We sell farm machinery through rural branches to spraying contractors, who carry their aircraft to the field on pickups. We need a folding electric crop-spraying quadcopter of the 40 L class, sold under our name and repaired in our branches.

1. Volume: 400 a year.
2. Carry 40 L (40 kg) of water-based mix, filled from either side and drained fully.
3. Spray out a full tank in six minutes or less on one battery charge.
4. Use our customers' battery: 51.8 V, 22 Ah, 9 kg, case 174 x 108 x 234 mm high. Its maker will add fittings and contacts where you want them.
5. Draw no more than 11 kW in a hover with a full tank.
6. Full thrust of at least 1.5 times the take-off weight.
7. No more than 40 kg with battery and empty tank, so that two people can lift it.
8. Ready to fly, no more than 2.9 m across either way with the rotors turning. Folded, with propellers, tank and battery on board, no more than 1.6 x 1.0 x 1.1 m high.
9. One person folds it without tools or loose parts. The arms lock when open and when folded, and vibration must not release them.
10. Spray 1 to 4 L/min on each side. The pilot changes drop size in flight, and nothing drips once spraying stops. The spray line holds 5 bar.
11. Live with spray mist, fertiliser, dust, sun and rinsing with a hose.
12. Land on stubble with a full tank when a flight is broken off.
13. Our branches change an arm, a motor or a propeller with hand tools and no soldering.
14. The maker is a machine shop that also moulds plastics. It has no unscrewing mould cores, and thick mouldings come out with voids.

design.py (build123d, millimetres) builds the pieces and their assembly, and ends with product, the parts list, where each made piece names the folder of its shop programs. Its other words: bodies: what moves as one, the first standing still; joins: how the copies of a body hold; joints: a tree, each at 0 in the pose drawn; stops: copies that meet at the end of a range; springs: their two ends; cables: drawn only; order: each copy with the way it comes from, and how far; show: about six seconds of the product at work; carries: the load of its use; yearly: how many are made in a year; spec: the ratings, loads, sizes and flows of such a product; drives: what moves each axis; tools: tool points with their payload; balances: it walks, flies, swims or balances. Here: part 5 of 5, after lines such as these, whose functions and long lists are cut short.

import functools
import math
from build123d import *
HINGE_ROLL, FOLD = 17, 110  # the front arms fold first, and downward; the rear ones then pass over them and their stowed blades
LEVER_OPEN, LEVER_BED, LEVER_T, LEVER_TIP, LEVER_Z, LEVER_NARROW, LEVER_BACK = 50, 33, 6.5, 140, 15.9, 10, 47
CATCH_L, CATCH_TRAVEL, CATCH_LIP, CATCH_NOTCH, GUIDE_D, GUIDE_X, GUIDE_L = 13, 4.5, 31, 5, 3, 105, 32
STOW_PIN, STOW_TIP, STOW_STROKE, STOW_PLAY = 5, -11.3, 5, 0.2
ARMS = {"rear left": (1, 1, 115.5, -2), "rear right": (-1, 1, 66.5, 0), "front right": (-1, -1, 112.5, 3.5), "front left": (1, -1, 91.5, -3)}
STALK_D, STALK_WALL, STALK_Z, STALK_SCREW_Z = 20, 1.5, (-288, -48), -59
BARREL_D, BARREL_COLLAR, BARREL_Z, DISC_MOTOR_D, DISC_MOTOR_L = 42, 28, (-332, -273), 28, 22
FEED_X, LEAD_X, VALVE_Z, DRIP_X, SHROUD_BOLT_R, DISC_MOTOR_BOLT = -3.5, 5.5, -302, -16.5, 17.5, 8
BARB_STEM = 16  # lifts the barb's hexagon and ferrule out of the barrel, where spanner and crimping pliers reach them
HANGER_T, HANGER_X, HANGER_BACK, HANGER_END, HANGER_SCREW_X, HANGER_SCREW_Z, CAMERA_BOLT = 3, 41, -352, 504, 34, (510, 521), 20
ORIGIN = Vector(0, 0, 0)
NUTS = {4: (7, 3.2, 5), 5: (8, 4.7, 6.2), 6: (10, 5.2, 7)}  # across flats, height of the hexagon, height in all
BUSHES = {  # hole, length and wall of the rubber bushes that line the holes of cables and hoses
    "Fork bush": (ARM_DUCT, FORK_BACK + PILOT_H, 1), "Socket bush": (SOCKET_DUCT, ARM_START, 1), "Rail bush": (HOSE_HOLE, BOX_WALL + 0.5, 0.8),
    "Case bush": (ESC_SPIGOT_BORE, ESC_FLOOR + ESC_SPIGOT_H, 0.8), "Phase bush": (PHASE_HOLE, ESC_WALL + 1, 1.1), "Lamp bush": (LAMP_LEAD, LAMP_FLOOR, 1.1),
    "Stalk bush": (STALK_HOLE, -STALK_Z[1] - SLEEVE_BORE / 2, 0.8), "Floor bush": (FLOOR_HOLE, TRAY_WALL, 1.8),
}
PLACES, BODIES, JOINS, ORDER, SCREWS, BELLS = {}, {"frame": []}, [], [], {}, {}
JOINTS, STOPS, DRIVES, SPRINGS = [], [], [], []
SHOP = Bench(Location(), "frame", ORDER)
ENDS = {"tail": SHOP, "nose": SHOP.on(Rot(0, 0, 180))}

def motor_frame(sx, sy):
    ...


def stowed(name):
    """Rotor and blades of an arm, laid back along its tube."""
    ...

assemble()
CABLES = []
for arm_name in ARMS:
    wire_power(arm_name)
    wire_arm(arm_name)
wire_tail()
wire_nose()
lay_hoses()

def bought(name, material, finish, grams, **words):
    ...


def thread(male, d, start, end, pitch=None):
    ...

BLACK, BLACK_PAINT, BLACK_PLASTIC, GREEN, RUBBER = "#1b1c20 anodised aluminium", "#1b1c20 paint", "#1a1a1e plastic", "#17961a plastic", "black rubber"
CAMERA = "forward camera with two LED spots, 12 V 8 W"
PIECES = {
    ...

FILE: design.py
    "Cross sleeve": bought("spacer 9 x 5.3 x 35.7", "aluminium", "aluminium", 4),
    **{name: bought(f"ribbed rubber cable bush, hole {hole} mm, {length:g} long", "rubber EPDM", RUBBER, round(0.004 * hole * length * wall + 0.1, 1)) for name, (hole, length, wall) in BUSHES.items()},
    "Vent plug": bought("breather valve for an 8 mm hole, lets 10 L/min in at 10 mbar", "PP", "light grey plastic", 0.6),
    "Battery": bought("lithium polymer battery 14S 51.8 V 22 Ah, 30 C, in a hard case with protection board, 600 A fuse, thermistor, runners and latches", "PC-ABS", "#c9ccd2 plastic", 9000),
    "Battery socket": bought("anti-spark battery socket 60 V, 250 A, 600 A peak, two sealed contacts that float 1.5 mm", "PA6-GF30 V0", BLACK_PLASTIC, 90),
    "Arm plug": bought("keyed power plug and socket, two 6 mm contacts, 150 A", "nylon", "#e8b020 plastic", 24),
    "Cable lug": bought("tubular cable lug 25 mm2, M5, angled 90 degrees", "copper", "tin", 9),
    "Lug boot": bought("insulating terminal boot for an angled 25 mm2 lug, silicone", "silicone", RUBBER, 2),
    "Flight controller": bought("flight controller for sprayers, 5 V 5 W, with compass and barometer", "aluminium", BLACK, 90),
    "Power module": bought("power module 60 V to 5 V and 12 V, 40 W, fused, with voltage sensing", "aluminium", BLACK, 45),
    "Receiver": bought("2.4 GHz control and video receiver, 12 V 3 W", "aluminium", "#4a4e5a paint", 60),
    "Positioning module": bought("dual-aerial RTK receiver, 12 V 2 W", "aluminium", "#30364a paint", 70),
    "Module pad": bought("double-sided damping foam pad 34 x 42 x 4", "foam", "grey rubber", 2),
    "Aerial": bought("2.4 GHz rod aerial 96 mm with bulkhead", "TPU", BLACK_PLASTIC, 9, threads=[thread(True, 6, (0, 0, 9), ORIGIN)]),
    "Aerial nut": {"bought": "ISO4035 M6"},
    "Satellite aerial": bought("helical satellite aerial 22 x 44", "PC", BLACK_PLASTIC, 18),
    "Terrain radar": bought("terrain radar 24 GHz, 12 V 2 W", "PBT", BLACK_PLASTIC, 60),
    "Camera": bought(CAMERA, "aluminium", BLACK, 110, threads=[thread(False, 3, (x, 0, 0), (x, -8, 0)) for x in (CAMERA_BOLT, -CAMERA_BOLT)]),
    "Camera lamp": bought(CAMERA, "PC", "#f4f4f0 plastic", 5),
    "Cover insert": {"bought": "INSERT M4x8"},
    "Board screw": {"bought": "TAPPING 2.9x9.5"},
    **{f"Lock nut M{d}": {"bought": f"ISO10511 M{d}", "finish": "stainless steel"} for d in NUTS},
    **{name: {"bought": f"{standard} M{d}x{length}", "finish": "stainless steel"} for name, (standard, d, length) in SCREWS.items()},
}


def every(joint, value):
    return {f"{name} {joint}": value for name in ARMS}


def folds(end, value):
    return {f"{name} fold": value for name in ARMS if name.startswith(end)}


def spray_flow(name):
    """From the hose's barb through the valve to the jet over the disc."""
    arm = SHOP.on(motor_frame(*ARMS[name][:2]))
    return {"of": "water", "bar": 5, "in": arm.point((FEED_X, 0, STALK_Z[0] + BARB_STEM + 15)), "out": arm.point((DRIP_X, 0, BARREL_Z[0] + 1)), "bore": 3}


RUN = {**every("rotor", 1800), "rear left disc": 5400, "rear right disc": 5400, "pump": 3600}
SHOW = [
    {"move": {**every("catch", CATCH_TRAVEL), **every("stow", STOW_STROKE)}, "seconds": 0.2},
    {"move": {**every("latch", LEVER_OPEN), **{joint: value for name in ARMS for joint, value in stowed(name).items()}}, "seconds": 0.8},
    {"move": folds("front", FOLD), "seconds": 0.6},
    {"move": folds("rear", FOLD), "seconds": 0.6},
    {"move": every("stow", 0), "seconds": 0.2},
    {"move": every("stow", STOW_STROKE), "seconds": 0.2},
    {"move": folds("rear", 0), "seconds": 0.6},
    {"move": folds("front", 0), "seconds": 0.6},
    {"move": {**every("latch", 0), **every("blade 1", 0), **every("blade 2", 0)}, "seconds": 0.7},
    {"move": {**every("catch", 0), **every("stow", 0)}, "seconds": 0.2},
    {"light": True, "seconds": 0.3},
    {"move": RUN, "seconds": 2.5, "steady": True},
]

product = {
    "name": "Folding crop-spraying quadcopter, 40 L",
    "yearly": 400,
    "pieces": PIECES,
    "bodies": BODIES,
    "joins": JOINS,
    "joints": JOINTS,
    "stops": STOPS,
    "springs": SPRINGS,
    "drives": DRIVES,
    "tools": [{"on": "Tank-1", "at": [0, -40, 480], "payload_kg": 40}],
    "balances": True,
    "cables": CABLES,
    "order": ORDER,
    "show": SHOW,
    "carries": [{"on": ["Tank-1"], "newtons": 400}],
    "spec": {
        "grams": 40700,  # as drawn, with leads and hoses; 36000 are allowed
        "volts": 51.8,
        "watts": 12000,  # in a loaded hover; 11000 at the allowed weight
        "loads": [{"on": "Propeller hub-1", "newtons": 330, "way": [0, 0, 1]}, {"joint": "rear left rotor", "newton_metres": 19}, {"in": "Atomizer barrel-1", "bar": 5}],
        "flows": [spray_flow(name) for name in ("rear left", "rear right")],
    },
}
